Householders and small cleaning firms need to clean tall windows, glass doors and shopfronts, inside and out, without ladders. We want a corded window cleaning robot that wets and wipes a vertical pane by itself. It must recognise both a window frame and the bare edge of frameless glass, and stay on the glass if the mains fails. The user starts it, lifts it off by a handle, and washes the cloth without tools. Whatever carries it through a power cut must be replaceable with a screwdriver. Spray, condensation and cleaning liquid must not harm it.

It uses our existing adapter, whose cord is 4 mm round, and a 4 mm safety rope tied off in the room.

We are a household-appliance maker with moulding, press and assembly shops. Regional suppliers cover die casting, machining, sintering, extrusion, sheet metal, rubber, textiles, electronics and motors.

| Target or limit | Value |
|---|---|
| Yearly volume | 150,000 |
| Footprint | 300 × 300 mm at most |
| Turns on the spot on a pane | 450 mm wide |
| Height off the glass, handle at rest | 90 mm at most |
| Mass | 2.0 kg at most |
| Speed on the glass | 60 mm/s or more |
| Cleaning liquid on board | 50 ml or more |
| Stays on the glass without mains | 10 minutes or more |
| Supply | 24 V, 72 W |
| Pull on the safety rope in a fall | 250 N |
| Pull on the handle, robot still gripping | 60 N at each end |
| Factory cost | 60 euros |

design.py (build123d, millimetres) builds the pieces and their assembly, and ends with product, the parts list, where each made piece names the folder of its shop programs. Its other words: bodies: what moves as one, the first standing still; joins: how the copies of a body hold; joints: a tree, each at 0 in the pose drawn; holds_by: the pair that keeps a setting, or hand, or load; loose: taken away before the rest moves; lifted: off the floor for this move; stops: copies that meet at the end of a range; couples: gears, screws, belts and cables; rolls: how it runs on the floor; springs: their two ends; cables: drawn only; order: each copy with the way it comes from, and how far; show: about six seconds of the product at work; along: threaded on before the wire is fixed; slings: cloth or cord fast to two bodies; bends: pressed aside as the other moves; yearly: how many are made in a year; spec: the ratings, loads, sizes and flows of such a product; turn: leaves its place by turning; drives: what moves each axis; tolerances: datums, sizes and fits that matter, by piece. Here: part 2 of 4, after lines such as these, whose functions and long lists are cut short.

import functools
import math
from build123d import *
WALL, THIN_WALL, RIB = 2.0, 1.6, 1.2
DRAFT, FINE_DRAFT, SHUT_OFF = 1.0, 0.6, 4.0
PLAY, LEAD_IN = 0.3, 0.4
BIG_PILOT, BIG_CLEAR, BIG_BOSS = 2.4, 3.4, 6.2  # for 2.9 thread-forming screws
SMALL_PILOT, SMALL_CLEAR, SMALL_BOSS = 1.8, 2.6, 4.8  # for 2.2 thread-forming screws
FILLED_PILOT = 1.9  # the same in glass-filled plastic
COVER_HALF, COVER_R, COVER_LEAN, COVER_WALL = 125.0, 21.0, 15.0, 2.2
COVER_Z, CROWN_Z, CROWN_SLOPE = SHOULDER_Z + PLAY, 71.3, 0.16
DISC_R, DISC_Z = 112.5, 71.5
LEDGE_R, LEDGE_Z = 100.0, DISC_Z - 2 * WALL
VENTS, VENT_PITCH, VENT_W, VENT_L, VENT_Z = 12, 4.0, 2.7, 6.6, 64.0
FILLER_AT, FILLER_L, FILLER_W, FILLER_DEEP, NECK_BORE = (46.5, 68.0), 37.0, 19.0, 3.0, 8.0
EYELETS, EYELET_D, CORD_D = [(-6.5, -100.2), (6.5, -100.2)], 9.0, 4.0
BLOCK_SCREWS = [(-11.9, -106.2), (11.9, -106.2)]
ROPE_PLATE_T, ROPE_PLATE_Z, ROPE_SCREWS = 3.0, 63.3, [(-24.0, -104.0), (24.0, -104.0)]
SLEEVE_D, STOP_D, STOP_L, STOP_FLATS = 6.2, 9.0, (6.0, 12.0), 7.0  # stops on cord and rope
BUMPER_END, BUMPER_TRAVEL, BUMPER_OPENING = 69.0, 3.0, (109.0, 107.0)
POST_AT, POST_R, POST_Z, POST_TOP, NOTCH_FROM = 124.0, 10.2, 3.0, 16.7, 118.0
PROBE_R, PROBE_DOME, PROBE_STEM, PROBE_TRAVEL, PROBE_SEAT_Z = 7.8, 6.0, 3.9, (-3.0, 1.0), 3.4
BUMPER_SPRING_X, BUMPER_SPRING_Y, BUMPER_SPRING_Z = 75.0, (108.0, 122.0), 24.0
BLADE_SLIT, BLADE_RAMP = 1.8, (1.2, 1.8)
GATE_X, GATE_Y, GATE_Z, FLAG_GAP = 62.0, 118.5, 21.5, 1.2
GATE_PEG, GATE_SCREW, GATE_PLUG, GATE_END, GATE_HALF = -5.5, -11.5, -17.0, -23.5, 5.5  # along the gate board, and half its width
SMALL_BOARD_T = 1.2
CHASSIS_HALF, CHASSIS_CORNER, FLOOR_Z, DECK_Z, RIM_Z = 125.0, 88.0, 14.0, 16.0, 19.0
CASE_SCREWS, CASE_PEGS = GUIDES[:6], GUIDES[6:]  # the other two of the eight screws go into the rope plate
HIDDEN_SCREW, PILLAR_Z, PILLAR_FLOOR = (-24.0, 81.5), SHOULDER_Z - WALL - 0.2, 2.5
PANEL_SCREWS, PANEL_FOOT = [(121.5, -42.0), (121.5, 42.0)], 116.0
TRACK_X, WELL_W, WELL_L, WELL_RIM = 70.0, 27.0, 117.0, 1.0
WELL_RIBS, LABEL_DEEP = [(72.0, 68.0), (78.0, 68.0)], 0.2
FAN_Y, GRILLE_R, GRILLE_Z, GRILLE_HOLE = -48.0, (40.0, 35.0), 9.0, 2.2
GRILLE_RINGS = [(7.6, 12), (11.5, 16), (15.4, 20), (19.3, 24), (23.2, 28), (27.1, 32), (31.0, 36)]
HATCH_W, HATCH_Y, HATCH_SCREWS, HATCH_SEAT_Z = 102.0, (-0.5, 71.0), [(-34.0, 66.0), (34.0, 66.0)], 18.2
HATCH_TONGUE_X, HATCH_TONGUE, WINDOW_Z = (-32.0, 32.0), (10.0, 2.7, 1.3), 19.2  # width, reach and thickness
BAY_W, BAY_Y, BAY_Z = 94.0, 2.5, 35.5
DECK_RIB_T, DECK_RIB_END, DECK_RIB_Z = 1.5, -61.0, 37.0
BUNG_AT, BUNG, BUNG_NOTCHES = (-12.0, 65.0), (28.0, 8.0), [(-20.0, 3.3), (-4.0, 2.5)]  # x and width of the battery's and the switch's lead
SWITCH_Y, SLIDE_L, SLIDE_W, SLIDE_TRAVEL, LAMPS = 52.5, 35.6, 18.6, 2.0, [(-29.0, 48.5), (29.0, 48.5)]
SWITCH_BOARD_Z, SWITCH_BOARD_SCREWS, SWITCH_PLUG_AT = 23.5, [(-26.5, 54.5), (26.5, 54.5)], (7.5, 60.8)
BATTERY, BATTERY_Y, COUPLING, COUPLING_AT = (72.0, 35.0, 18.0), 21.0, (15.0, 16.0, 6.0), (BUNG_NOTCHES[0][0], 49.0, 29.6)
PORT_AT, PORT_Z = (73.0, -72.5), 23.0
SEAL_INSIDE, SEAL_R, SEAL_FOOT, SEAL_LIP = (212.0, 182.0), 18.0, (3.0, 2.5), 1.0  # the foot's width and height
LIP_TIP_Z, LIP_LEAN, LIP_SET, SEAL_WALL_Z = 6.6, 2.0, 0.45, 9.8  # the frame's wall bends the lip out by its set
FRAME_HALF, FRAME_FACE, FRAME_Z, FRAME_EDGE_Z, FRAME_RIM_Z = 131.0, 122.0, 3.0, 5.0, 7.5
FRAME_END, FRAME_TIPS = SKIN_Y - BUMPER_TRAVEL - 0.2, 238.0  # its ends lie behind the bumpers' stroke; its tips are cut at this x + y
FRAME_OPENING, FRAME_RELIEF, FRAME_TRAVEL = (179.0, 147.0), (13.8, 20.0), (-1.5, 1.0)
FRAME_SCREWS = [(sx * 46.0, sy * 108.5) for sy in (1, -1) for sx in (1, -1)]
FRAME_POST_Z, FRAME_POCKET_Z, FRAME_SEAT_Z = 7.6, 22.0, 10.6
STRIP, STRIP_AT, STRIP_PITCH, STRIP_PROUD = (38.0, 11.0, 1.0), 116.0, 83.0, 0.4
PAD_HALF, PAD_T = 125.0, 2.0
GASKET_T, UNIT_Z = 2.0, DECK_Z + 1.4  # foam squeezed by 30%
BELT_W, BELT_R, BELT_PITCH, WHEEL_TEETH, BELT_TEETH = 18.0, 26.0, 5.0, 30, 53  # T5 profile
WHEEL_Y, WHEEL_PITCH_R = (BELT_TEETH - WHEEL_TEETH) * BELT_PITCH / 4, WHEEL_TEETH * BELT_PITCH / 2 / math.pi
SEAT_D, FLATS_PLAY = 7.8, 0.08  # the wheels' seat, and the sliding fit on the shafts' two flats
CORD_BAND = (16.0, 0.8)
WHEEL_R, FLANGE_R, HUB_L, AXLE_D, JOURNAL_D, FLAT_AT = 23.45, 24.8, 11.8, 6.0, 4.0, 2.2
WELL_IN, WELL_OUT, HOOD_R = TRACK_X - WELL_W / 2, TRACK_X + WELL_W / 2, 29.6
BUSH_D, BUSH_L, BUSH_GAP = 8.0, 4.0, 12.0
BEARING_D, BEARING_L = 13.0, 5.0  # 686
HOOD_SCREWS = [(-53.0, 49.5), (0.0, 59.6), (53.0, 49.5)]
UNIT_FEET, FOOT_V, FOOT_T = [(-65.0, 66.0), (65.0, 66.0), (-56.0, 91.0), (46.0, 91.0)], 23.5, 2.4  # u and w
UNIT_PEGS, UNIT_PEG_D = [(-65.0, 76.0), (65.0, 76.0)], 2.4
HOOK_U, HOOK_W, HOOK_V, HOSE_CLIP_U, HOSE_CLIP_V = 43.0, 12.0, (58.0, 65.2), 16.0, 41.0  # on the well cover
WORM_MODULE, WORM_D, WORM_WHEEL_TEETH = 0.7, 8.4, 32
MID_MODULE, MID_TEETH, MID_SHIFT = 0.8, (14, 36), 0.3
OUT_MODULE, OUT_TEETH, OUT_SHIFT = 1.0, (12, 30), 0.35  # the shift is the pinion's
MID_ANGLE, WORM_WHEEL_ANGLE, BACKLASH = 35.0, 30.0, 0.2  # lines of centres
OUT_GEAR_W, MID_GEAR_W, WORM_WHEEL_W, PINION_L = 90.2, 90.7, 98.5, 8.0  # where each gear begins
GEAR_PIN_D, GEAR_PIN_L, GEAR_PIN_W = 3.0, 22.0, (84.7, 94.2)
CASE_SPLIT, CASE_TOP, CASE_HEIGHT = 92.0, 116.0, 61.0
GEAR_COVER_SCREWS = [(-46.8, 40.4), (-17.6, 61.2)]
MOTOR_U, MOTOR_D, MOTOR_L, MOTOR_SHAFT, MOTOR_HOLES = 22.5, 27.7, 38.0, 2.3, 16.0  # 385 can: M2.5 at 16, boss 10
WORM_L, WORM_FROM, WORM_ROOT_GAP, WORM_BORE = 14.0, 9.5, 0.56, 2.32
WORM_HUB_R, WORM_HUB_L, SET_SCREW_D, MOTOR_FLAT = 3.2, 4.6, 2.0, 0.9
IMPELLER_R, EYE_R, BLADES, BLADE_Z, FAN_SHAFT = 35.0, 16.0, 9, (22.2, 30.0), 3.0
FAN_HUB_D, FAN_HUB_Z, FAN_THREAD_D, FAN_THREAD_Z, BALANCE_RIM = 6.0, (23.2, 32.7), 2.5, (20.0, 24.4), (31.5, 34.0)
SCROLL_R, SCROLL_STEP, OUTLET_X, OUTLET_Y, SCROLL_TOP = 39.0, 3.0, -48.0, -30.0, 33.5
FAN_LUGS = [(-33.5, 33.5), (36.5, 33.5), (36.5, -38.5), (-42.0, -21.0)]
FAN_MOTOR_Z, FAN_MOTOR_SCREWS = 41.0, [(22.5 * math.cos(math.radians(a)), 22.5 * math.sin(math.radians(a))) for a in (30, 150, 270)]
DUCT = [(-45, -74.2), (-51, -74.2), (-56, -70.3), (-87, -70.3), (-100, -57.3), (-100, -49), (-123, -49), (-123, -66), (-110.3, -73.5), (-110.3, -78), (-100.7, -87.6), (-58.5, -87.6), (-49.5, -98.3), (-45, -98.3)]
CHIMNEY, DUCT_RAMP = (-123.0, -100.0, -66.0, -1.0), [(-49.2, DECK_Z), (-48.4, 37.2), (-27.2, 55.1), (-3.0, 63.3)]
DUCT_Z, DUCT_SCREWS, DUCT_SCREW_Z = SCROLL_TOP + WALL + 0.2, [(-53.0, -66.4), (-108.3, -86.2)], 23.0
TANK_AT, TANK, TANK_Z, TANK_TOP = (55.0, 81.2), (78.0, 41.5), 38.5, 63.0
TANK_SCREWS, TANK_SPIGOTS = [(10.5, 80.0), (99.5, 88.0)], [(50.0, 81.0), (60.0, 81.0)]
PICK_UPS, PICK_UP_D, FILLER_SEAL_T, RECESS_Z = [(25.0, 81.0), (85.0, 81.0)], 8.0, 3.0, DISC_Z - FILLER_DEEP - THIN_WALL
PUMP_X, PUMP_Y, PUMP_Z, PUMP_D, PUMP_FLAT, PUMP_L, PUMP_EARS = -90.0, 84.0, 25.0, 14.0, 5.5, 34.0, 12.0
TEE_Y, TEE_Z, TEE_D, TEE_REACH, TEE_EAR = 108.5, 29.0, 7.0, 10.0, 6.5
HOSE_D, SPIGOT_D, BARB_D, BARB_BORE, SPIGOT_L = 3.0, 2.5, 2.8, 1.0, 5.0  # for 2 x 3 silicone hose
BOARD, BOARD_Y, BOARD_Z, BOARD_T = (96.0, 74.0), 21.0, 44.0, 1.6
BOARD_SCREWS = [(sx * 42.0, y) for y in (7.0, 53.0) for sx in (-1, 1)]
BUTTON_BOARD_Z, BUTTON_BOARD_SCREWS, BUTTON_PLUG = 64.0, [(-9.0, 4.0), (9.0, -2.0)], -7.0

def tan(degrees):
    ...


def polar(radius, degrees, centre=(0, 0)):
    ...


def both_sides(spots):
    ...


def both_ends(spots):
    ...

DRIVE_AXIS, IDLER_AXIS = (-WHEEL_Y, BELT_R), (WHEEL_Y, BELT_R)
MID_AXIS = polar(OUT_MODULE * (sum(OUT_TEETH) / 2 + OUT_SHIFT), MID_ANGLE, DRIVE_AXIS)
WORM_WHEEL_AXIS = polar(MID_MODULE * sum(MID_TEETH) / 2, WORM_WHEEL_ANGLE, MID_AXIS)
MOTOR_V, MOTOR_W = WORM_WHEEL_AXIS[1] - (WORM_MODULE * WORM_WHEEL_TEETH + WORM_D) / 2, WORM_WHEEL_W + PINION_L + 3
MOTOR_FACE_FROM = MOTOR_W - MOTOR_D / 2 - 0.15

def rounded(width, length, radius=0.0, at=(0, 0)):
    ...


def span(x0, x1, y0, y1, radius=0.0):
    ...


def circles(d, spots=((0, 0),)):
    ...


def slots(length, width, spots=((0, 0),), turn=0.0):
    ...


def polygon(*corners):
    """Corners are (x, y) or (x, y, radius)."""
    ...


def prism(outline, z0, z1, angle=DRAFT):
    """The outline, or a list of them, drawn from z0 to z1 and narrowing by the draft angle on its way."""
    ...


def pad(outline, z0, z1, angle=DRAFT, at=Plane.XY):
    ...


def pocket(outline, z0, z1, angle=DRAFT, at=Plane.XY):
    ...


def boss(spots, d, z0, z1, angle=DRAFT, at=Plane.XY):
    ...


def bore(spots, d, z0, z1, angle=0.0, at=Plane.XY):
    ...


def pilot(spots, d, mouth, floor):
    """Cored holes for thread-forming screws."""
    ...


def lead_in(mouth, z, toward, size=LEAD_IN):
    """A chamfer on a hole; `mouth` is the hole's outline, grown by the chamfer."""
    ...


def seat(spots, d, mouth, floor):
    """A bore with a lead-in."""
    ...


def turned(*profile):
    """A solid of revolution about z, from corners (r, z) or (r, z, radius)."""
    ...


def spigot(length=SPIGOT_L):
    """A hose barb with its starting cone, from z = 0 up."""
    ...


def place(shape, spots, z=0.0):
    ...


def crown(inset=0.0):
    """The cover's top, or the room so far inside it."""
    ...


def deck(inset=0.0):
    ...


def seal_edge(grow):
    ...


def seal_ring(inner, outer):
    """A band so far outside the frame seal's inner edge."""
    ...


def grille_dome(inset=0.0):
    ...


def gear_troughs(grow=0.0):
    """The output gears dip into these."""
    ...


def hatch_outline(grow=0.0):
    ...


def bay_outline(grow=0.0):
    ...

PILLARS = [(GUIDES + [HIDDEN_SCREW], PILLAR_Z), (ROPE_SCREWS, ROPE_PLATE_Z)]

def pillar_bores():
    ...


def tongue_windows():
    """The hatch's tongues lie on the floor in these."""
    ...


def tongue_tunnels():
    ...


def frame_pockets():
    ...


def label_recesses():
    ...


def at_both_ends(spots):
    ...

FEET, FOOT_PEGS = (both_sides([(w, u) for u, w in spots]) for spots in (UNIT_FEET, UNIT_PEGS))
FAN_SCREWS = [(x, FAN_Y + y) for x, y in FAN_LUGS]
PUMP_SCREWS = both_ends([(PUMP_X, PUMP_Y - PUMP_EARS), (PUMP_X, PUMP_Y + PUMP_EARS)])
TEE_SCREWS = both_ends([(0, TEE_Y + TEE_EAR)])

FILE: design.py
def make_chassis():
    with BuildPart() as chassis:
        pad(deck(), FLOOR_Z, RIM_Z, DRAFT)
        pocket(deck(THIN_WALL), RIM_Z, DECK_Z, DRAFT)
        pad([seal_ring(0.1 - RIB, 0.1), seal_ring(SEAL_FOOT[0] - 0.1, SEAL_FOOT[0] - 0.1 + RIB)], FLOOR_Z, FLOOR_Z - SEAL_FOOT[1], 0)  # groove that grips the seal's foot
        # intake dome, track wells and gear troughs
        add([grille_dome(), *gear_troughs(1.8)])
        add([grille_dome(WALL), *gear_troughs()], mode=Mode.SUBTRACT)
        pad([rounded(WELL_W + 2 * RIB, WELL_L + 2 * RIB, 4 + RIB, (side * TRACK_X, 0)) for side in (1, -1)], FLOOR_Z, FLOOR_Z - WELL_RIM, 0)
        pocket([rounded(WELL_W, WELL_L, 4, (side * TRACK_X, 0)) for side in (1, -1)], FLOOR_Z - WELL_RIM, DECK_Z, 0)
        pad([rounded(RIB, 5, at=spot) for spot in both_sides(WELL_RIBS)], FLOOR_Z, FLOOR_Z - WELL_RIM, 0)
        add(label_recesses(), mode=Mode.SUBTRACT)
        # battery bay behind the hatch
        pad(hatch_outline(WALL), DECK_Z, DECK_Z + WALL, 0)
        pad(bay_outline(WALL), DECK_Z, BAY_Z + WALL)
        pad([span(side * BAY_W / 2, side * (BAY_W / 2 + DECK_RIB_T), DECK_RIB_END, BATTERY_Y) for side in (1, -1)], DECK_Z, DECK_RIB_Z, FINE_DRAFT)  # the bay's walls run on as ribs that hold the deck against the well gaskets
        pad([span(x - 7.6, x + 7.6, -6.2, BAY_Y - 1) for x in HATCH_TONGUE_X], DECK_Z, WINDOW_Z, 0)
        pocket(hatch_outline(0.2), FLOOR_Z, DECK_Z, 0)
        pocket(bay_outline(), DECK_Z, BAY_Z)
        add(tongue_windows() + tongue_tunnels(), mode=Mode.SUBTRACT)
        pad([rounded(1.5, 10, at=(COUPLING_AT[0] + side * (COUPLING[0] / 2 + 0.8), COUPLING_AT[1] - 2)) for side in (1, -1)], BAY_Z, BAY_Z - 7.5, FINE_DRAFT)  # holder for the battery's coupling
        boss(HATCH_SCREWS, BIG_BOSS, BAY_Z, HATCH_SEAT_Z)
        pilot(HATCH_SCREWS, BIG_PILOT, HATCH_SEAT_Z, BAY_Z)
        x, y = BATTERY[0] / 2 + 0.1, BATTERY_Y + BATTERY[1] / 2 + 0.1
        pad([span(side * x, side * (x + 1.5), BATTERY_Y - 8, BATTERY_Y + 8) for side in (1, -1)] + [span(-12, 12, y, y + 1.5)], BAY_Z, BAY_Z - 8, FINE_DRAFT)
        pocket(slots(*BUNG, [BUNG_AT]), BAY_Z, BAY_Z + WALL, 0)  # the plugs pass through it
        # hollow pillars for the case screws; posts and spring pockets for the pad frame
        for spots, top in PILLARS:
            boss(spots, 11, DECK_Z, top, 0.7)
        boss(CASE_PEGS, BIG_PILOT - 0.3, PILLAR_Z, PILLAR_Z + 2, 4)
        pad(span(-55, 55, -102, -100.4), DECK_Z, 38, FINE_DRAFT)  # beam under the rope plate
        boss(FRAME_SCREWS, 14.6, DECK_Z, FRAME_POCKET_Z + WALL, DRAFT)
        add(pillar_bores() + frame_pockets(), mode=Mode.SUBTRACT)
        bore(CASE_SCREWS + [HIDDEN_SCREW], BIG_CLEAR, PILLAR_Z - PILLAR_FLOOR, PILLAR_Z)
        bore(ROPE_SCREWS, BIG_CLEAR + 0.2, ROPE_PLATE_Z - PILLAR_FLOOR, ROPE_PLATE_Z)
        boss(FRAME_SCREWS, BIG_BOSS, FRAME_POCKET_Z, FRAME_POST_Z)
        pilot(FRAME_SCREWS, BIG_PILOT, FRAME_POST_Z, FRAME_POCKET_Z + 0.4)
        # bosses for the modules
        for spots, z in ((FEET, FOOT_V), (FAN_SCREWS, SCROLL_TOP), (TANK_SCREWS, TANK_Z)):
            boss(spots, BIG_BOSS, DECK_Z, z)
            pilot(spots, BIG_PILOT, z, DECK_Z - 0.5)
        for spots, root, z in ((BOARD_SCREWS, BAY_Z + WALL, BOARD_Z), (PUMP_SCREWS, DECK_Z, PUMP_Z - 1), (at_both_ends([(GATE_X, GATE_Y + GATE_SCREW)]), DECK_Z, GATE_Z), (DUCT_SCREWS, DECK_Z, DUCT_SCREW_Z),
                               (TEE_SCREWS, DECK_Z, TEE_Z - TEE_D / 2)):
            boss(spots, SMALL_BOSS, root, z)
            pilot(spots, SMALL_PILOT, z, root - 0.5)
        boss(both_ends(PANEL_SCREWS), SMALL_BOSS, DECK_Z, RIM_Z + 1)
        bore(both_ends(PANEL_SCREWS), SMALL_PILOT, FLOOR_Z, RIM_Z + 1)
        boss(at_both_ends([(GATE_X, GATE_Y + GATE_PEG)]), 2.8, DECK_Z, GATE_Z)
        boss(at_both_ends([(GATE_X, GATE_Y + GATE_PEG)]), 1.1, GATE_Z, GATE_Z + 1.4, 0)
        pad([rounded(1.5, 3.5, at=spot) for spot in at_both_ends([(GATE_X + side * (GATE_HALF + 0.78), GATE_Y + GATE_END + 2) for side in (1, -1)])], DECK_Z, GATE_Z + SMALL_BOARD_T, FINE_DRAFT)  # they align the gate boards
        boss(FOOT_PEGS, SMALL_BOSS - 1, DECK_Z, FOOT_V - 0.4)
        add(place(turned((0, 0), (UNIT_PEG_D / 2, 0), (UNIT_PEG_D / 2, 2.9), (UNIT_PEG_D / 2 - 0.6, 3.9), (0, 3.9)), FOOT_PEGS, FOOT_V - 0.4))
        pad(span(24, 44, 65, 65 + RIB), BAY_Z + WALL, TANK_Z, 0)
        pad(duct_kerb(), DECK_Z, DECK_Z + 3, 0)
        # troughs that keep the bumper springs until the blades come in through their slits, seats for the hose tees and saddles for the pumps
        for end in (1, -1):
            back, lips, top = end * (BUMPER_SPRING_Y[0] + 0.08), end * (BUMPER_SPRING_Y[1] + 0.4), BUMPER_SPRING_Z + 3.5
            for x in (BUMPER_SPRING_X, -BUMPER_SPRING_X):
                trough = span(x - 4.2, x + 4.2, back - end * 1.5, lips + end * 1.6) - span(x - 2.7, x + 2.7, back, lips) - rounded(BLADE_SLIT - 0.15, 4, at=(x, lips))
                pad(trough, DECK_Z, top, FINE_DRAFT)
                lead_in(rounded(BLADE_SLIT + 1.3, 6, at=(x, lips)), top, DECK_Z, 0.7)
                pad(span(x - 0.6, x + 0.6, back - end, end * (BUMPER_SPRING_Y[1] - BUMPER_TRAVEL - 1)), DECK_Z, BUMPER_SPRING_Z - 2.6, FINE_DRAFT)
            pad(rounded(TEE_D, THIN_WALL, at=(0, end * (TEE_Y - (TEE_D + THIN_WALL) / 2))), DECK_Z, TEE_Z, FINE_DRAFT)
            pad(rounded(1.4, TEE_D + 2, at=(0, end * TEE_Y)), DECK_Z, TEE_Z - TEE_D / 2, FINE_DRAFT)
            pad([rounded(1.5, 12, at=(end * PUMP_X + x, end * PUMP_Y)) for x in (-10, 10)], DECK_Z, PUMP_Z - 4.5, FINE_DRAFT)
            pad([rounded(1.5, 7, at=(end * PUMP_X + way * (PUMP_L / 2 + 0.9), end * PUMP_Y)) for way in (1, -1)], DECK_Z, PUMP_Z - 4.7, FINE_DRAFT)
            bore([(end * PUMP_Y, PUMP_Z)], PUMP_D, end * PUMP_X - 12, end * PUMP_X + 12, at=Plane.YZ)
        # port for the pressure sensor
        boss([PORT_AT], 4, DECK_Z, PORT_Z - SPIGOT_L)
        add(place(spigot(), [PORT_AT], PORT_Z - SPIGOT_L))
        bore([PORT_AT], BARB_BORE, FLOOR_Z, PORT_Z)
        pocket(rounded(4, 2.4, 0.5, PORT_AT), FLOOR_Z, FLOOR_Z + 0.6, 0)
        bore([polar(r, 360 * k / count, (0, FAN_Y)) for r, count in GRILLE_RINGS for k in range(count)], GRILLE_HOLE, GRILLE_Z, GRILLE_Z + WALL)
    return chassis.part


def hatch_wells():
    return prism(circles(6.4, HATCH_SCREWS), FLOOR_Z, HATCH_SEAT_Z - 1.7)


def make_hatch():
    bezel = (SLIDE_L + SLIDE_TRAVEL + 0.8, SLIDE_W + 0.8)
    with BuildPart() as hatch:
        pad(hatch_outline(), FLOOR_Z, DECK_Z, 0)
        pad(rounded(bezel[0] + 4, bezel[1] + 3.4, 4, (0, SWITCH_Y)), FLOOR_Z, FLOOR_Z - 1.8, 0)
        pad((bay_outline(-0.2) - bay_outline(-0.2 - RIB)) & span(-60, 60, BATTERY_Y + 19, 60), DECK_Z, DECK_Z + 2.5, 0)  # register
        pad([span(x - HATCH_TONGUE[0] / 2, x + HATCH_TONGUE[0] / 2, HATCH_Y[0] - HATCH_TONGUE[1], BAY_Y + 0.5) for x in HATCH_TONGUE_X], DECK_Z, DECK_Z + HATCH_TONGUE[2], 0)
        boss(HATCH_SCREWS, 9.2, DECK_Z, HATCH_SEAT_Z, 0)
        add(hatch_wells(), mode=Mode.SUBTRACT)
        bore(HATCH_SCREWS, BIG_CLEAR, FLOOR_Z, HATCH_SEAT_Z)
        boss(SWITCH_BOARD_SCREWS, SMALL_BOSS, DECK_Z, SWITCH_BOARD_Z)
        pilot(SWITCH_BOARD_SCREWS, SMALL_PILOT, SWITCH_BOARD_Z, DECK_Z)
        pocket(rounded(*bezel, 2.2, (0, SWITCH_Y)), FLOOR_Z - 1.8, DECK_Z, FINE_DRAFT)
        bore(LAMPS, 3.6, FLOOR_Z, DECK_Z)
    return hatch.part


def make_switch_slider():
    """z = 0 is the hatch's face; it is shut in between the hatch and the switch's board."""
    brim = WALL + 0.2
    with BuildPart() as slider:
        pad(rounded(SLIDE_L, SLIDE_W, 2.2), brim, -2.1, FINE_DRAFT)
        pad(rounded(5, SLIDE_W - 0.6), -2.1, -3.4, 25)
        # brim, socket for the switch's knob and four feet
        pad(rounded(SLIDE_L + 7, SLIDE_W + 3.4, 2), brim, brim + RIB, 0)
        pocket(rounded(SLIDE_L - 2 * THIN_WALL, SLIDE_W - 2 * THIN_WALL, 1), brim + RIB, -0.5)
        pad(rounded(4.7, 4.7, 0.6), -0.5, 4.4)
        pocket(rounded(2.15, 2.15), 4.4, 0.4, 0)
        boss(both_ends(both_sides([(12, 5.5)])), 2, -0.5, SWITCH_BOARD_Z - FLOOR_Z - 0.2, FINE_DRAFT)
    return slider.part


def make_lamp_lens():
    return turned((0, 0), (1.6, 0), (1.75, 0.3), (1.75, WALL), (2.8, WALL), (2.8, WALL + 1), (1.6, WALL + 1), (1.5, 8), (0, 8))


def bung_way(k):
    """Where a lead lies in the bung's notch."""
    x, width = BUNG_NOTCHES[k]
    return x, BUNG_AT[1] + (BUNG[1] - width) / 2


def make_lead_bung():
    """It shuts the bay's roof once the two leads lie in its notches, and the suction draws it in."""
    length, width = BUNG
    with BuildPart() as bung:
        pad(slots(length + 3, width + 3, [BUNG_AT]), 0, THIN_WALL, 0)
        pad(slots(length + 0.4, width + 0.4, [BUNG_AT]), 0, -WALL, 0)
        pad(slots(length + 0.4, width + 0.4, [BUNG_AT]), -WALL, -WALL - 0.6, 45)
        pocket([Pos(*bung_way(k)) * slots(d + 6, d, [(0, 3)], 90) for k, (_, d) in enumerate(BUNG_NOTCHES)], -2 * WALL, THIN_WALL, 0)
    return bung.part


def make_screw_cap():
    """It seals the one case screw that lies inside the suction room."""
    return turned((0, -1), (5, -1, 0.4), (5, 0), (3.8, 0), (3.8, 3), (3.2, 4), (2.2, 4), (2.2, 0.5), (0, 0.5))


def frame_body(inset=0.0):
    """The pad frame's bevelled dish, or the room inside it."""
    face, edge, lean = FRAME_Z + inset, FRAME_EDGE_Z + inset, math.degrees(math.atan((FRAME_HALF - FRAME_FACE) / (FRAME_EDGE_Z - FRAME_Z)))
    half, (near, far) = FRAME_HALF - 0.8 * inset, FRAME_RELIEF
    with BuildPart() as body:
        pad(rounded(2 * half, 2 * half), edge, face, lean)
        pad(rounded(2 * half, 2 * half), edge, FRAME_RIM_Z + inset, 0)
        end, tips = FRAME_END - 0.8 * inset, FRAME_TIPS - 1.1 * inset
        add(prism(polygon(*both_ends([(half + 1, half + 1 - tips), (half + 1, tips - half - 1), (tips - end, end), (end - tips, end)])), 0, DECK_Z, 0), mode=Mode.INTERSECT)
        near, far = near + 0.8 * inset, far + 0.8 * inset
        add(place(turned((0, face), (far, face), (near, edge), (near, DECK_Z), (0, DECK_Z)), at_both_ends([(POST_AT, POST_AT)])), mode=Mode.SUBTRACT)
    return body.part


def frame_wells():
    return prism(circles(10.6, FRAME_SCREWS), FRAME_Z, FRAME_POST_Z - FRAME_TRAVEL[0])


STRIP_PLACES = [Rot(0, 0, turn) * Pos(k * STRIP_PITCH, STRIP_AT) for turn in (0, 90, 180, 270) for k in (-1, 0, 1)]


def make_pad_frame():
    top = FRAME_Z + WALL
    with BuildPart() as frame:
        add(frame_body())
        add(frame_body(WALL), mode=Mode.SUBTRACT)
        pad(rounded(FRAME_OPENING[0] + 4, FRAME_OPENING[1] + 4, 5), top, top + 1, 0)
        pocket(rounded(*FRAME_OPENING, 3), FRAME_Z, top - 0.6, 0)
        pocket(rounded(FRAME_OPENING[0] - 3.4, FRAME_OPENING[1] - 4, 2), FRAME_Z, top + 1, 0)
        # wall that the seal's lip slides on, with a lead-in
        outside = LIP_SET - LIP_LEAN
        pad(seal_ring(outside - THIN_WALL, outside), top, SEAL_WALL_Z - 1, FINE_DRAFT)
        add(prism(seal_edge(outside - 0.04), SEAL_WALL_Z - 1, SEAL_WALL_Z, 35)[0] - prism(seal_edge(outside - THIN_WALL + 0.04), SEAL_WALL_Z - 1, SEAL_WALL_Z, 0)[0])
        boss(FRAME_SCREWS, 14, top, FLOOR_Z - FRAME_TRAVEL[1], DRAFT)
        add(frame_wells(), mode=Mode.SUBTRACT)
        bore(FRAME_SCREWS, 10.4, FRAME_SEAT_Z, FLOOR_Z)  # spring seats
        bore(FRAME_SCREWS, BIG_BOSS + 0.3, FRAME_Z, FLOOR_Z)
        pocket([spot * rounded(STRIP[0] + 0.4, STRIP[1] + 0.4) for spot in STRIP_PLACES], FRAME_Z, FRAME_Z + STRIP[2] - STRIP_PROUD, 0)
    return frame.part


def cut_flat(outline, thickness):
    with BuildPart() as piece:
        extrude(outline, amount=thickness)
    return piece.part


def make_hook_strip():
    return cut_flat(rounded(*STRIP[:2], 0.8), STRIP[2])


def pad_outline():
    with BuildSketch() as outline:
        Rectangle(2 * PAD_HALF, 2 * PAD_HALF)
        with GridLocations(2 * POST_AT, 2 * POST_AT, 2, 2):
            Circle(FRAME_RELIEF[0] + 2, mode=Mode.SUBTRACT)
        fillet(outline.vertices(), 3)
        RectangleRounded(*FRAME_OPENING, 3, mode=Mode.SUBTRACT)
    return outline.sketch


def make_wiping_pad():
    return cut_flat(pad_outline(), PAD_T)


def make_pad_backing():
    return cut_flat(pad_outline(), FRAME_Z - PAD_T)


LIP_ROOT_Z = FLOOR_Z - SEAL_FOOT[1]


def lip_cone(grow=0.0):
    """The room inside the seal's lip, or so much more."""
    return prism(seal_edge(grow), LIP_ROOT_Z, LIP_TIP_Z, math.degrees(math.atan(LIP_LEAN / (LIP_ROOT_Z - LIP_TIP_Z))))[0]


def make_frame_seal():
    """A limp lip that hangs round the pad frame's wall, where the outside air presses it on."""
    with BuildPart() as seal:
        add(lip_cone(SEAL_LIP))
        add(lip_cone(), mode=Mode.SUBTRACT)
        pad(seal_ring(0, SEAL_FOOT[0]), LIP_ROOT_Z, FLOOR_Z, 0)
    return seal.part


def make_well_gasket():
    return cut_flat(rounded(WELL_W + 6.2, WELL_L + 6.2, 2) - rounded(WELL_W, WELL_L, 2), GASKET_T)


def make_fan_gasket():
    return cut_flat(circles(2 * GRILLE_R[0] + 7.5) - circles(2 * GRILLE_R[0]), GASKET_T)


def make_battery_pad():
    return cut_flat(rounded(BATTERY[0] - 12, BATTERY[1] - 10, 3), GASKET_T)


def rope_plate_blank():
    return cut_flat(span(-30, 30, -111.5, -92.5, 3) - circles(SLEEVE_D + 0.2, EYELETS), ROPE_PLATE_T)


def make_rope_plate():
    """It bridges two pillars of the chassis and takes the pull of cord and rope into them."""
    with BuildPart() as plate:
        add(rope_plate_blank())
        bore(BLOCK_SCREWS, SMALL_CLEAR, 0, ROPE_PLATE_T)
        bore(ROPE_SCREWS, 3, 0, ROPE_PLATE_T)  # M3
    return plate.part


def make_filler_seal():
    return cut_flat(circles(NECK_BORE + 5.8) - circles(NECK_BORE + 1), FILLER_SEAL_T)


def make_pump_pad():
    """Squeezed by 30%, it presses the pump into its strap."""
    return cut_flat(rounded(16, 6, 0.8), 5)


def make_tongue_seal():
    return cut_flat(rounded(15, 6.4, 1), GASKET_T)


# ---------------------------------------------------------------- track units; x is u, y is v, z is w


def hood(grow=0.0):
    half, top = WHEEL_Y + HOOD_R + grow, BELT_R + HOOD_R + grow
    return polygon((-half, UNIT_Z), (half, UNIT_Z), (half, top, HOOD_R + grow), (-half, top, HOOD_R + grow))


def gear_case(grow=0.0, front=MOTOR_U - 2):
    """The outline of the gear train's room; it is open below and ends at the motor's wall."""
    return polygon((-46 - grow, UNIT_Z), (front, UNIT_Z), (front, CASE_HEIGHT + grow), (-3 - 0.2 * grow, CASE_HEIGHT + grow, 14 + grow), (-26 - 0.5 * grow, 53 + 0.9 * grow, 20 + grow), (-46 - grow, 36 + 0.5 * grow, 16 + grow))


def foot_holes():
    """For the screws, and a hole and a slot for the chassis's pegs."""
    outlines = [circles(BIG_CLEAR)] * len(UNIT_FEET) + [circles(UNIT_PEG_D + 0.1), slots(UNIT_PEG_D + 0.9, UNIT_PEG_D + 0.1)]
    return [Plane((u, FOOT_V - 0.5, w), (1, 0, 0), (0, 1, 0)) * prism(outline, 0, FOOT_T + 1, 0)[0] for outline, (u, w) in zip(outlines, UNIT_FEET + UNIT_PEGS)]


MOTOR_SEAT = Plane((MOTOR_U, MOTOR_V, MOTOR_W), (0, 1, 0), (1, 0, 0))  # z points into the motor
MOTOR_SCREWS = both_sides([(MOTOR_HOLES / 2, 0)])


def motor_holes():
    return [MOTOR_SEAT * hole for hole in prism([circles(10.1), circles(2.9, MOTOR_SCREWS)], 0, -4, 0)]

def make_right_track_housing():
    """Hood over the wheels on one side of a plate, gear case and motor wall on the other."""
    back, bush = WELL_OUT + WALL, TRACK_X + BUSH_GAP
    with BuildPart() as housing:
        pad(hood(2.1) + gear_case(WALL, MOTOR_U + 0.5), WELL_OUT, back, 0)
        pad(hood(2.1) - hood(-0.1), WELL_OUT, WELL_IN, FINE_DRAFT)
        for u, v in HOOD_SCREWS:
            inward = math.degrees(math.atan2(BELT_R - v, max(-WHEEL_Y, min(WHEEL_Y, u)) - u))
            pad(slots(SMALL_BOSS + 1.8, SMALL_BOSS + 0.5, [polar(0.65, inward, (u, v))], inward), back, WELL_IN)
        pilot(HOOD_SCREWS, FILLED_PILOT, WELL_IN, WELL_IN + 8)
        bore(HOOD_SCREWS, 2.4, back, WELL_IN + 9.5, FINE_DRAFT)
        # seats of the output bearing and the idler's bush
        boss([DRIVE_AXIS], BEARING_D + 3.8, back, WELL_OUT + BEARING_L + 1.2)
        seat([DRIVE_AXIS], BEARING_D - 0.04, WELL_OUT, WELL_OUT + BEARING_L)
        bore([DRIVE_AXIS], BEARING_D - 2.4, WELL_OUT, CASE_SPLIT)
        boss([IDLER_AXIS], BUSH_D + 3.4, bush + 0.2, bush + BUSH_L + 1.8, 0)
        seat([IDLER_AXIS], BUSH_D - 0.05, bush + 0.2, bush + BUSH_L)
        bore([IDLER_AXIS], JOURNAL_D + 1, bush, bush + BUSH_L + 0.4)
        # rim, screw bosses and pin bosses of the gear case
        pad(gear_case(WALL) - gear_case(), back, CASE_SPLIT, FINE_DRAFT)
        boss(GEAR_COVER_SCREWS, SMALL_BOSS + 2, WELL_OUT, back, 0)
        boss(GEAR_COVER_SCREWS, SMALL_BOSS + 2, back, CASE_SPLIT)
        pilot(GEAR_COVER_SCREWS, FILLED_PILOT, CASE_SPLIT, back)
        for axis, top, root in zip((MID_AXIS, WORM_WHEEL_AXIS), (MID_GEAR_W, WORM_WHEEL_W), GEAR_PIN_W):
            boss([axis], GEAR_PIN_D + 3.8, back, top - 0.2)
            seat([axis], GEAR_PIN_D - 0.03, top - 0.2, root)
        bore([WORM_WHEEL_AXIS], GEAR_PIN_D, WELL_OUT, GEAR_PIN_W[1] - 1.6, FINE_DRAFT)
        # motor wall
        pad(span(MOTOR_U - 3.2, MOTOR_U + 0.5, UNIT_Z, CASE_HEIGHT + WALL), back, CASE_TOP + WALL, FINE_DRAFT)
        pocket(span(MOTOR_U, MOTOR_U + 1, UNIT_Z, CASE_HEIGHT + WALL), MOTOR_FACE_FROM, CASE_TOP + WALL, 0)
        add(motor_holes(), mode=Mode.SUBTRACT)
        # feet
        for u, w in UNIT_FEET:
            spare, inward = abs(w - back) * tan(FINE_DRAFT), 6 if w < back else 4.2
            outline = span(u - math.copysign(inward, u), u + math.copysign(4.2, u), FOOT_V - spare, FOOT_V + FOOT_T + spare)
            pad(outline, back, w + math.copysign(4.2, w - back), FINE_DRAFT)
        add(foot_holes(), mode=Mode.SUBTRACT)
    return housing.part


def make_left_track_housing():
    with BuildPart() as housing:
        add(make_right_track_housing())
        mirror(about=Plane.YZ, mode=Mode.REPLACE)
    return housing.part


def make_well_cover():
    """It shuts the hood on the inner side, and carries two bushes, two hooks for the leads and two clips for a hose."""
    back, bush, (low, high) = WELL_IN - WALL, TRACK_X - BUSH_GAP, HOOK_V
    hook = lambda u: span(u - HOOK_W / 2 - WALL, u + HOOK_W / 2 + WALL, 48, high + WALL, 3) - span(u - HOOK_W / 2, u + HOOK_W / 2, low, high, 1.5) - rounded(1.8, 2 * WALL, at=(u, high + 1))
    with BuildPart() as cover:
        pad(hood(2.1) + circles(SMALL_BOSS + 1.6, HOOD_SCREWS) + hook(HOOK_U) + hook(-HOOK_U), back, WELL_IN, 0)
        pad([rounded(4, RIB, at=spot) for spot in both_sides([(HOSE_CLIP_U, HOSE_CLIP_V + way * (HOSE_D + RIB - 0.3) / 2) for way in (1, -1)])], back, back - HOSE_D - 1, FINE_DRAFT)
        pad((hood(0.1) - hood(0.1 - RIB)) & span(-70, 70, UNIT_Z + 0.5, 70), WELL_IN, WELL_IN + 1.5, 0)
        boss([DRIVE_AXIS, IDLER_AXIS], BUSH_D + 3.4, bush - 0.2, bush - BUSH_L - 1.8, 0)
        seat([DRIVE_AXIS, IDLER_AXIS], BUSH_D - 0.05, bush - 0.2, bush - BUSH_L)
        bore([DRIVE_AXIS, IDLER_AXIS], JOURNAL_D + 1, bush, bush - BUSH_L - 0.4)
        bore(HOOD_SCREWS, SMALL_CLEAR, back, WELL_IN)
    return cover.part


def gear_cover_room():
    """The room under the gear cover, which runs out of its two open sides."""
    return prism(gear_case(0, MOTOR_U - 2.8) + span(-46, MOTOR_U - 2.8, UNIT_Z - 8, UNIT_Z), CASE_SPLIT, CASE_TOP, FINE_DRAFT)[0]


def gear_cover_ends():
    """The two open sides lean, so that the mould shuts on them."""
    return prism(span(-80, MOTOR_U - 3.4, UNIT_Z, 90), CASE_SPLIT, CASE_TOP + WALL, SHUT_OFF)[0]


def make_right_gear_cover():
    with BuildPart() as cover:
        pad(gear_case(WALL, MOTOR_U - 3.4), CASE_SPLIT, CASE_TOP + WALL, FINE_DRAFT)
        boss(GEAR_COVER_SCREWS, SMALL_BOSS + 2, CASE_SPLIT, CASE_SPLIT + WALL, 0)
        add(gear_cover_room(), mode=Mode.SUBTRACT)
        add(gear_cover_ends(), mode=Mode.INTERSECT)
        bore(GEAR_COVER_SCREWS, SMALL_CLEAR, CASE_SPLIT, CASE_SPLIT + WALL)
        for axis, end in ((MID_AXIS, MID_GEAR_W + PINION_L + 5), (WORM_WHEEL_AXIS, WORM_WHEEL_W + PINION_L + 6)):
            boss([axis], GEAR_PIN_D + 3.4, CASE_TOP, end + PLAY)
            seat([axis], GEAR_PIN_D + 0.15, end + PLAY, end + 4.1)
        bore([MID_AXIS], GEAR_PIN_D + 0.4, CASE_TOP + WALL, MID_GEAR_W + PINION_L + 10.7, DRAFT)
    return cover.part


def make_left_gear_cover():
    with BuildPart() as cover:
        add(make_right_gear_cover())
        mirror(about=Plane.YZ, mode=Mode.REPLACE)
    return cover.part


def gear(module, teeth, shift=0.0, thinning=BACKLASH / 2):
    """Involute teeth of 20 degrees, the first on +x."""
    pitch, involute = module * teeth / 2, lambda angle: math.tan(angle) - angle
    base, tip, root = pitch * math.cos(math.radians(20)), pitch + module * (1 + shift), pitch - module * (1.25 - shift)
    thickness = module * (math.pi / 2 + 2 * shift * tan(20)) - thinning
    half = lambda r: math.degrees(thickness / 2 / pitch + involute(math.radians(20)) - involute(math.acos(min(base / r, 1))))
    low = root if base - root < 0.15 else base
    with BuildLine() as one_tooth:
        for side in (-1, 1):
            ThreePointArc(*[polar(r, side * half(r)) for r in (low, (2 * low + tip) / 3 + 0.1 * module, tip)])
            if low > root:
                Line(polar(root, side * half(low)), polar(low, side * half(low)))
        Line(polar(tip, -half(tip)), polar(tip, half(tip)))
        Line(polar(root, half(low)), polar(root, 360 / teeth - half(low)))
    return Face(Wire([Rot(0, 0, 360 * k / teeth) * edge for k in range(teeth) for edge in one_tooth.edges()]))


def compound_gear(pinion, wheel, face, rim):
    with BuildPart() as piece:
        pad(pinion, 0, PINION_L, 0)
        pad(wheel, PINION_L, PINION_L + face, 0)
        pocket(circles(2 * rim) - circles(GEAR_PIN_D + 3.6), PINION_L + face, PINION_L + WALL, 2)
        seat([(0, 0)], GEAR_PIN_D + 0.15, 0, PINION_L + face)
    return piece.part


def make_worm_wheel():
    return compound_gear(gear(MID_MODULE, MID_TEETH[0], MID_SHIFT), gear(WORM_MODULE, WORM_WHEEL_TEETH), 6, 8.6)


def make_middle_gear():
    return compound_gear(gear(OUT_MODULE, OUT_TEETH[0], OUT_SHIFT), gear(MID_MODULE, MID_TEETH[1], -MID_SHIFT), 5, 11.2)


def shaft_hole(d, grow=0.0):
    return circles(d + FLATS_PLAY + 2 * grow) & rounded(2 * FLAT_AT + FLATS_PLAY + 2 * grow, 2 * d)


def gear_holes():
    return circles(5, [polar(8.3, turn) for turn in range(0, 360, 60)])


def output_teeth():
    return gear(OUT_MODULE, OUT_TEETH[1])


def make_output_gear():
    with BuildPart() as piece:
        pad(output_teeth(), 0, PINION_L, 0)
        pocket([gear_holes(), shaft_hole(AXLE_D)], 0, PINION_L, 0)
        for face in (0, PINION_L):
            lead_in(shaft_hole(AXLE_D, LEAD_IN + 0.2), face, PINION_L / 2)
    return piece.part


WORM_LEAD, WORM_TIP_R, WORM_ROOT_R = math.pi * WORM_MODULE, WORM_D / 2 + WORM_MODULE, WORM_D / 2 - 1.25 * WORM_MODULE


def make_worm():
    """One start, right-handed."""
    outer, r = WORM_TIP_R + 0.1, WORM_BORE / 2
    mouth = WORM_ROOT_GAP / 2 + (outer - WORM_ROOT_R) * tan(20)
    section = Plane.XZ * polygon((WORM_ROOT_R, -WORM_ROOT_GAP / 2), (outer, -mouth), (outer, mouth), (WORM_ROOT_R, WORM_ROOT_GAP / 2))
    groove = Solid.sweep(section.face(), Edge.make_helix(WORM_LEAD, WORM_LEAD, WORM_D / 2), is_frenet=True)
    with BuildPart() as worm:
        add(Rot(0, 0, 100) * turned((r + 0.3, -WORM_HUB_L), (WORM_HUB_R, -WORM_HUB_L), (WORM_HUB_R, 0), (WORM_TIP_R, 0), (WORM_TIP_R, WORM_L), (r, WORM_L), (r, 0.3 - WORM_HUB_L)))
        bore([(0, -WORM_HUB_L / 2)], SET_SCREW_D, 0, WORM_HUB_R, at=Plane.YZ)
        for turn in range(-1, math.ceil(WORM_L / WORM_LEAD) + 1):
            add(Pos(0, 0, turn * WORM_LEAD) * groove, mode=Mode.SUBTRACT, clean=False)
    return worm.part


def tooth(base, top, height):
    """A belt tooth, or its gap, that points to -x from x = 0."""
    return polygon((0.3, -base / 2), (0.3, base / 2), (-0.3, base / 2), (-height, top / 2), (-height, -top / 2), (-0.3, -base / 2))


def make_wheel_half():
    """Two of these, back to back, make a flanged wheel; the shaft's flats turn them, and its collar or the bushes keep them together."""
    rim = BELT_W / 2 + 0.2
    gaps = [Rot(0, 0, 360 * k / WHEEL_TEETH) * Pos(WHEEL_R, 0) * tooth(2.9, 1.9, 1.4) for k in range(WHEEL_TEETH)]
    with BuildPart() as wheel:
        pad(circles(2 * WHEEL_R) - gaps, rim, 0, 0.55)
        boss([(0, 0)], 2 * FLANGE_R, rim, rim + 1.2, 0)
        bore([(0, 0)], 2 * WHEEL_R - 6.2, rim + 1.2, THIN_WALL, DRAFT)
        boss([(0, 0)], SEAT_D + 4.4, THIN_WALL, HUB_L, DRAFT)
        pad([Rot(0, 0, turn) * span(5, WHEEL_R - 2.6, -0.65, 0.65) for turn in range(30, 360, 60)], THIN_WALL, 5.5, FINE_DRAFT)
        for face in (0, HUB_L):
            pocket(shaft_hole(SEAT_D), HUB_L / 2, face, -0.55)
            lead_in(shaft_hole(SEAT_D, LEAD_IN), face, HUB_L / 2)
    return wheel.part


def belt_teeth():
    """Where each tooth stands on the belt's inner face, from the drive wheel's rear point on."""
    quarter, straight = math.pi * WHEEL_PITCH_R / 2, 2 * WHEEL_Y
    for k in range(BELT_TEETH):
        run = k * BELT_PITCH
        side, run = (1, run) if run <= BELT_TEETH * BELT_PITCH / 2 else (-1, BELT_TEETH * BELT_PITCH - run)
        along = min(max(run - quarter, 0), straight)
        yield Pos(along - WHEEL_Y, 0) * Rot(0, 0, 180 - side * math.degrees((run - along) / WHEEL_PITCH_R)) * Pos(WHEEL_R, 0)


def make_cord_band():
    """It lies on the pitch line, and the rubber strikes through its weave."""
    width, thickness = CORD_BAND
    with BuildPart() as band:
        extrude(slots(2 * (WHEEL_Y + WHEEL_R + thickness), 2 * (WHEEL_R + thickness)) - slots(2 * (WHEEL_Y + WHEEL_R), 2 * WHEEL_R), amount=width / 2, both=True)
    return band.part


def make_belt():
    inside = slots(2 * (WHEEL_Y + WHEEL_R), 2 * WHEEL_R) - [spot * tooth(2.45, 1.7, 1.2) for spot in belt_teeth()]
    with BuildPart() as belt:
        extrude(slots(2 * (WHEEL_Y + BELT_R), 2 * BELT_R) - inside, amount=BELT_W / 2, both=True)
        add(make_cord_band(), mode=Mode.SUBTRACT)
    return belt.part


JOURNAL_R, SHOULDER, JOURNAL_END = JOURNAL_D / 2 - 0.02, BUSH_GAP - 0.2, BUSH_GAP + BUSH_L - 0.2
COLLAR, CLIP_AT = (HUB_L, WELL_OUT - TRACK_X), OUT_GEAR_W + PINION_L + 0.1 - TRACK_X
SHAFT_END, GEAR_FLAT_FROM = CLIP_AT + 2.4, OUT_GEAR_W - TRACK_X
AXLE_R, SEAT_R = AXLE_D / 2, SEAT_D / 2
INNER_END = [(0, -JOURNAL_END), (JOURNAL_R - 0.4, -JOURNAL_END), (JOURNAL_R, 0.4 - JOURNAL_END), (JOURNAL_R, -SHOULDER), (SEAT_R - 0.4, -SHOULDER), (SEAT_R, 0.4 - SHOULDER)]
DRIVE_SHAFT = INNER_END + [(SEAT_R, COLLAR[1]), (AXLE_R, COLLAR[1]), (AXLE_R, CLIP_AT), (2, CLIP_AT), (2, CLIP_AT + 0.75), (AXLE_R, CLIP_AT + 0.75),
                           (AXLE_R, SHAFT_END - 0.4), (AXLE_R - 0.4, SHAFT_END), (0, SHAFT_END)]
IDLER_SHAFT = INNER_END + [(r, -z) for r, z in reversed(INNER_END)]
DRIVE_FLATS, IDLER_FLATS = [(-SHOULDER, COLLAR[0]), (GEAR_FLAT_FROM, SHAFT_END)], [(-SHOULDER, SHOULDER)]


def flatted_shaft(profile, flats):
    with BuildPart() as shaft:
        add(turned(*profile))
        for z0, z1 in flats:
            pocket([span(side * FLAT_AT, side * AXLE_D, -AXLE_D, AXLE_D) for side in (1, -1)], z0, z1, 0)
    return shaft.part


def make_drive_shaft():
    return flatted_shaft(DRIVE_SHAFT, DRIVE_FLATS)  # z = 0 is the belt's middle


def make_idler_shaft():
    return flatted_shaft(IDLER_SHAFT, IDLER_FLATS)


# ---------------------------------------------------------------- fan, about its axis


def scroll(grow=0.0, mouth=OUTLET_X):
    """The volute: three quarter circles that widen clockwise, then the outlet toward -x."""
    a, r = SCROLL_STEP / 2, SCROLL_R + grow
    tongue_r, tongue_y = r - a, OUTLET_Y + grow
    tongue = (-math.sqrt(tongue_r ** 2 - (tongue_y - a) ** 2), tongue_y)
    with BuildSketch() as outline:
        with BuildLine():
            RadiusArc(tongue, (a - r, a), tongue_r)
            CenterArc((a, a), r, 180, -90)
            CenterArc((a, -a), r + SCROLL_STEP, 90, -90)
            last = CenterArc((-a, -a), r + 2 * SCROLL_STEP, 0, -90)
            Polyline(last @ 1, (mouth, (last @ 1).Y), (mouth, tongue_y), tongue)
        make_face()
    return outline.sketch


def scroll_room():
    return prism(scroll(0, OUTLET_X - 6), SCROLL_TOP, UNIT_Z + WALL, FINE_DRAFT)[0]


def fan_arms(width):
    return [Pos(x, y) * slots(20 + width, width, [polar(-10, math.degrees(math.atan2(y, x)))], math.degrees(math.atan2(y, x))) for x, y in FAN_LUGS]


def make_fan_scroll():
    floor = UNIT_Z + WALL
    with BuildPart() as housing:
        pad(scroll(WALL) + circles(2 * GRILLE_R[0] + 9) + span(-44, -30, OUTLET_Y, FAN_LUGS[3][1]) + fan_arms(BIG_BOSS + 4), UNIT_Z, floor, 0)
        pad(scroll(WALL), floor, SCROLL_TOP, FINE_DRAFT)
        add(scroll_room(), mode=Mode.SUBTRACT)
        boss([(0, 0)], 2 * EYE_R - 1.6, floor, BLADE_Z[0] - 0.4, 0)
        bore([(0, 0)], 2 * EYE_R - 4.4, BLADE_Z[0], UNIT_Z, 2)
        bore(FAN_LUGS, BIG_BOSS + 0.3, UNIT_Z, floor)
    return housing.part


def make_fan_lid():
    top = SCROLL_TOP + WALL
    with BuildPart() as lid:
        pad(scroll(WALL) + fan_arms(BIG_BOSS + 2), SCROLL_TOP, top, 0)
        pad((scroll(-0.15) - scroll(-0.15 - RIB)) & span(-50, 50, -20, 50), SCROLL_TOP, SCROLL_TOP - 1.2, 0)
        boss([(0, 0)], 14, top, FAN_MOTOR_Z)
        pad([Rot(0, 0, turn) * span(6, 35, -0.65, 0.65) for turn in range(30, 360, 60)], top, top + 2.5, 0)
        pad([Rot(0, 0, turn) * span(27, 31, -0.85, 0.85) for turn in range(30, 360, 60)], top, FAN_MOTOR_Z + 16, FINE_DRAFT)  # they keep the leads off the rotor
        boss(FAN_MOTOR_SCREWS, SMALL_BOSS, top, FAN_MOTOR_Z)
        pilot(FAN_MOTOR_SCREWS, SMALL_PILOT, FAN_MOTOR_Z, top - 0.5)
        bore([(0, 0)], 10.3, FAN_MOTOR_Z, SCROLL_TOP, 0.8)
        bore(FAN_LUGS, BIG_CLEAR, SCROLL_TOP, top)
    return lid.part


def blades(grow=0.0):
    """Swept back for a clockwise turn."""
    with BuildSketch() as blade:
        with BuildLine() as line:
            ThreePointArc(polar(EYE_R + 1.8, 0), polar(25.5, 28), polar(IMPELLER_R - 1.9, 50))
        SlotArc(line.line.edge(), 1.25 + 2 * grow)
    return [Rot(0, 0, 360 * k / BLADES) * blade.sketch for k in range(BLADES)]


def balance_rim():
    """The balancer mills it away on the heavy side."""
    return circles(2 * BALANCE_RIM[1]) - circles(2 * BALANCE_RIM[0])


def make_impeller_hub():
    """Knurled outside; a nut clamps it against the shoulder of the motor's shaft."""
    r, bore_r, (low, high) = FAN_HUB_D / 2, FAN_SHAFT / 2, FAN_HUB_Z
    return turned((bore_r, low), (r, low), (r, high), (bore_r + 0.3, high), (bore_r, high - 0.3))


def make_impeller():
    back, top = BLADE_Z[1] + 1.5, FAN_HUB_Z[1] - 0.2
    with BuildPart() as impeller:
        boss([(0, 0)], 2 * IMPELLER_R, BLADE_Z[1], back, 0)
        pad(blades(), BLADE_Z[1], BLADE_Z[0] - 0.3, FINE_DRAFT)
        pad([balance_rim(), circles(2 * FAN_HUB_D)], back, top, 0)
        boss([(0, 0)], 2 * FAN_HUB_D, BLADE_Z[1], FAN_HUB_Z[0] + 1, 6)
        bore([(0, 0)], FAN_HUB_D, *FAN_HUB_Z)
    return impeller.part


def make_impeller_shroud():
    with BuildPart() as shroud:
        pad(circles(2 * IMPELLER_R) - circles(2 * EYE_R), BLADE_Z[0] - 1.4, BLADE_Z[0], 0)
        pad(balance_rim(), BLADE_Z[0] - 1.4, BLADE_Z[0] - 2, 0)
        pocket(blades(-0.03), BLADE_Z[0], BLADE_Z[0] - 0.3, 0)  # the blades are welded into these grooves
    return shroud.part


def duct_plan(inset):
    """The inside of the exhaust duct's low stretch; it runs out at the mouth."""
    (x, north), *between, (_, south) = DUCT
    with BuildSketch() as plan:
        add(polygon((x + 6, north), *between, (x + 6, south)))
        offset(amount=-inset, kind=Kind.INTERSECTION)
    return plan.sketch


def duct_kerb():
    """The duct laps over it on the chassis."""
    return (duct_plan(THIN_WALL + 0.2) & span(-200, OUTLET_X - 0.2, -200, 0)) - (duct_plan(THIN_WALL + 0.2 + RIB) & span(-200, OUTLET_X - 0.2 - RIB, -200, 0))


def under_duct(grow=0.0):
    """The room that the duct leaves for the gear case."""
    (low, _), *_, (_, high) = DUCT_RAMP
    with BuildSketch(Plane.YZ.offset(-200)) as section:
        add(polygon((low, 0), *DUCT_RAMP, (60, high), (60, 0)))
        if grow:
            offset(amount=grow, kind=Kind.INTERSECTION)
    return Solid.extrude(section.sketch.face(), (300, 0, 0))


def duct_mouth():
    """It leans, so that the mould shuts on it."""
    return prism(span(-200, DUCT[0][0], -200, 50), DECK_Z, DISC_Z, SHUT_OFF)[0]


def duct_hollows():
    return [prism(duct_plan(THIN_WALL), DECK_Z, DUCT_Z, FINE_DRAFT)[0], *prism(circles(SMALL_BOSS + 0.3, DUCT_SCREWS), DECK_Z, DUCT_SCREW_Z)]


def make_exhaust_duct():
    """It leads the damp air past boards and gears: along the deck, up behind the left gear case, and out of the slots."""
    x0, x1, y0, y1 = CHIMNEY
    wall, sill = WALL, VENT_Z - VENT_L / 2 - 0.4
    flue = prism(span(x0 + wall, x1 - wall, y0 + wall, y1 - wall), LEDGE_Z, DUCT_Z, FINE_DRAFT)[0] + prism(span(x0 - 2, x0 + 5, y0 + wall, y1 - wall), LEDGE_Z, sill, FINE_DRAFT)
    with BuildPart() as duct:
        pad(span(*CHIMNEY), DECK_Z, LEDGE_Z, FINE_DRAFT)
        add(crown(COVER_WALL + 0.2) + Solid.make_box(400, 400, COVER_Z - WALL, Plane((-200, -200, 0))), mode=Mode.INTERSECT)
        pad(polygon(*DUCT), DECK_Z, DUCT_Z + THIN_WALL, FINE_DRAFT)
        pad([circles(SMALL_BOSS + 3.4, [spot]) + slots(8, 4, [polar(3, turn, spot)], turn) for spot, turn in zip(DUCT_SCREWS, (-128, 45))], DECK_Z, DUCT_SCREW_Z + THIN_WALL)
        add(duct_mouth(), mode=Mode.INTERSECT)
        add([under_duct(), flue - under_duct(RIB), *duct_hollows()], mode=Mode.SUBTRACT)
        bore(DUCT_SCREWS, SMALL_CLEAR, DUCT_SCREW_Z, DUCT_SCREW_Z + THIN_WALL)
    return duct.part


# ---------------------------------------------------------------- water


def tank_outline(grow=0.0):
    return rounded(TANK[0] + 2 * grow, TANK[1] + 2 * grow, 6 + grow, TANK_AT)


def make_tank():
    with BuildPart() as tank:
        pad(tank_outline(), TANK_Z + THIN_WALL, TANK_TOP)
        fillet(tank.edges().group_by(Axis.Z)[-1], 2)
        pocket(tank_outline(-THIN_WALL), TANK_Z + THIN_WALL, TANK_TOP - THIN_WALL)
        boss([FILLER_AT], NECK_BORE + 6, TANK_TOP - THIN_WALL, RECESS_Z - 0.7 * FILLER_SEAL_T)
        bore([FILLER_AT], NECK_BORE, TANK_TOP - THIN_WALL, DISC_Z)
    return tank.part


def make_tank_base():
    top = TANK_Z + THIN_WALL
    with BuildPart() as base:
        pad(tank_outline() + [slots(13, 8.4, [(x + math.copysign(2.3, TANK_AT[0] - x), y)]) for x, y in TANK_SCREWS], TANK_Z, top, 0)
        pad(tank_outline(-THIN_WALL - 0.1) - tank_outline(-THIN_WALL - 0.1 - RIB), top, top + 1.2, 0)
        add(place(Rot(0, 180, 0) * spigot(), TANK_SPIGOTS, TANK_Z) + place(spigot(), TANK_SPIGOTS, top))
        bore(TANK_SPIGOTS, BARB_BORE, TANK_Z - SPIGOT_L, top + SPIGOT_L)
        bore(TANK_SCREWS, BIG_CLEAR, TANK_Z, top)
    return base.part


def pump_room():
    return Plane.YZ * prism((circles(PUMP_D) & rounded(2 * PUMP_D, 2 * PUMP_FLAT)) + span(-PUMP_D / 2, PUMP_D / 2, -2, 0), -5, 5, 0)[0]


def make_pump_strap():
    """z = 0 is the pump's axis, which runs along x; its roof lies on the flat of the pump's motor."""
    with BuildPart() as strap:
        boss([(0, 0)], PUMP_D + 3.6, -4, 4, 0, Plane.YZ)
        pad(slots(2 * PUMP_EARS + 8, 8, turn=90), -1, 1, 0)
        split(bisect_by=Plane.XY.offset(-1))
        add(pump_room(), mode=Mode.SUBTRACT)
        bore([(0, -PUMP_EARS), (0, PUMP_EARS)], SMALL_CLEAR, -1, 1)
    return strap.part


# ---------------------------------------------------------------- bare boards and springs

MAIN_BOARD_HOLES = [(x, y - BOARD_Y) for x, y in BOARD_SCREWS]
SWITCH_BOARD_HOLES = [(x, y - SWITCH_Y) for x, y in SWITCH_BOARD_SCREWS]
SWITCH_PLUG = (-SWITCH_PLUG_AT[0], SWITCH_PLUG_AT[1] - SWITCH_Y)
MAIN_BOARD = [(x * BOARD[0] / 2, y * BOARD[1] / 2) for x, y in ((-1, -1), (1, -1), (1, 1), (-1, 1))]
GATE_BOARD = [(-GATE_HALF, GATE_END), (GATE_HALF, GATE_END), (GATE_HALF, -1.5), (3.2, 2.4), (-3.2, 2.4), (-GATE_HALF, -1.5)]
BUTTON_BOARD = [(-13, -13.5), (13, -13.5), (13, 10), (-13, 10)]
SWITCH_BOARD = [(-32, -8.5), (32, -8.5), (32, 6), (14, 15), (-14, 15), (-32, 6)]


def make_main_board():
    return cut_flat(polygon(*MAIN_BOARD) - circles(SMALL_CLEAR, MAIN_BOARD_HOLES), BOARD_T)


def make_gate_board():
    return cut_flat(polygon(*GATE_BOARD) - circles(SMALL_CLEAR, [(0, GATE_SCREW)]) - circles(1.3, [(0, GATE_PEG)]), SMALL_BOARD_T)


def make_button_board():
    return cut_flat(polygon(*BUTTON_BOARD) - circles(SMALL_CLEAR, BUTTON_BOARD_SCREWS), SMALL_BOARD_T)


def make_switch_board():
    return cut_flat(polygon(*SWITCH_BOARD) - circles(SMALL_CLEAR, SWITCH_BOARD_HOLES), SMALL_BOARD_T)


FRAME_SPRING = dict(wire=0.55, outer=8.6, active_coils=5, free_length=18.0, fitted_length=FRAME_POCKET_Z - FRAME_SEAT_Z)
BUMPER_SPRING = dict(wire=0.45, outer=5.0, active_coils=9, free_length=19.0, fitted_length=BUMPER_SPRING_Y[1] - BUMPER_SPRING_Y[0])
PROBE_SPRING = dict(wire=0.4, outer=6.6, active_coils=6, free_length=18.0, fitted_length=POST_TOP - 1.7 - PROBE_SEAT_Z)


def tube(outer, inner, length):
    return turned((inner / 2, 0), (outer / 2, 0), (outer / 2, length), (inner / 2, length))


def coil(wire, outer, fitted_length, **_):
    return tube(outer, outer - 2 * wire, fitted_length)  # the room that the coils take


def make_frame_spring():
    return coil(**FRAME_SPRING)


def make_bumper_spring():
    return coil(**BUMPER_SPRING)


def make_probe_spring():
    return coil(**PROBE_SPRING)


# ---------------------------------------------------------------- bought parts


def pan_screw(d, length, head, height, point, flange=0.0):
    """A cross-head screw; z = 0 is the face that bears."""
    brim = [(flange / 2, 0), (flange / 2, 0.5), (head / 2, 0.5)] if flange else [(head / 2, 0)]
    with BuildPart() as screw:
        add(turned((0, -length), (0.1 * d if point > 1 else 0.38 * d, -length), (d / 2, point - length), (d / 2, 0), *brim, (head / 2, height, 0.4 * height), (0, height)))
        pocket([rounded(0.55 * head, 0.12 * head), rounded(0.12 * head, 0.55 * head)], height, 0.45 * height, 0)
    return screw.part


def tapping_screw(d, length, flange=0.0):
    return pan_screw(d, length, 1.9 * d, 0.83 * d, 0.8 * d, flange)


def make_track_motor():
    """385 can with its encoder board; z = 0 is the face, the shaft points to +z."""
    r = MOTOR_D / 2
    with BuildPart() as motor:
        add(turned((1.3, 2.5), (5, 2.5), (5, 0), (r, 0, 1.2), (r, 3 - MOTOR_L), (r - 0.5, 3 - MOTOR_L), (r - 0.5, -MOTOR_L), (5, -MOTOR_L), (5, -MOTOR_L - 1.5), (12, -MOTOR_L - 1.5), (12, -MOTOR_L - 2.7), (1.3, -MOTOR_L - 2.7)))
        bore([(0, 0)], 21, -5, 6 - MOTOR_L)
        bore(MOTOR_SCREWS, 2.5, 0, -3.6)
        pad(span(8, 12, -6, 6), -MOTOR_L - 1.5, -MOTOR_L - 6.5, 0)
    return motor.part
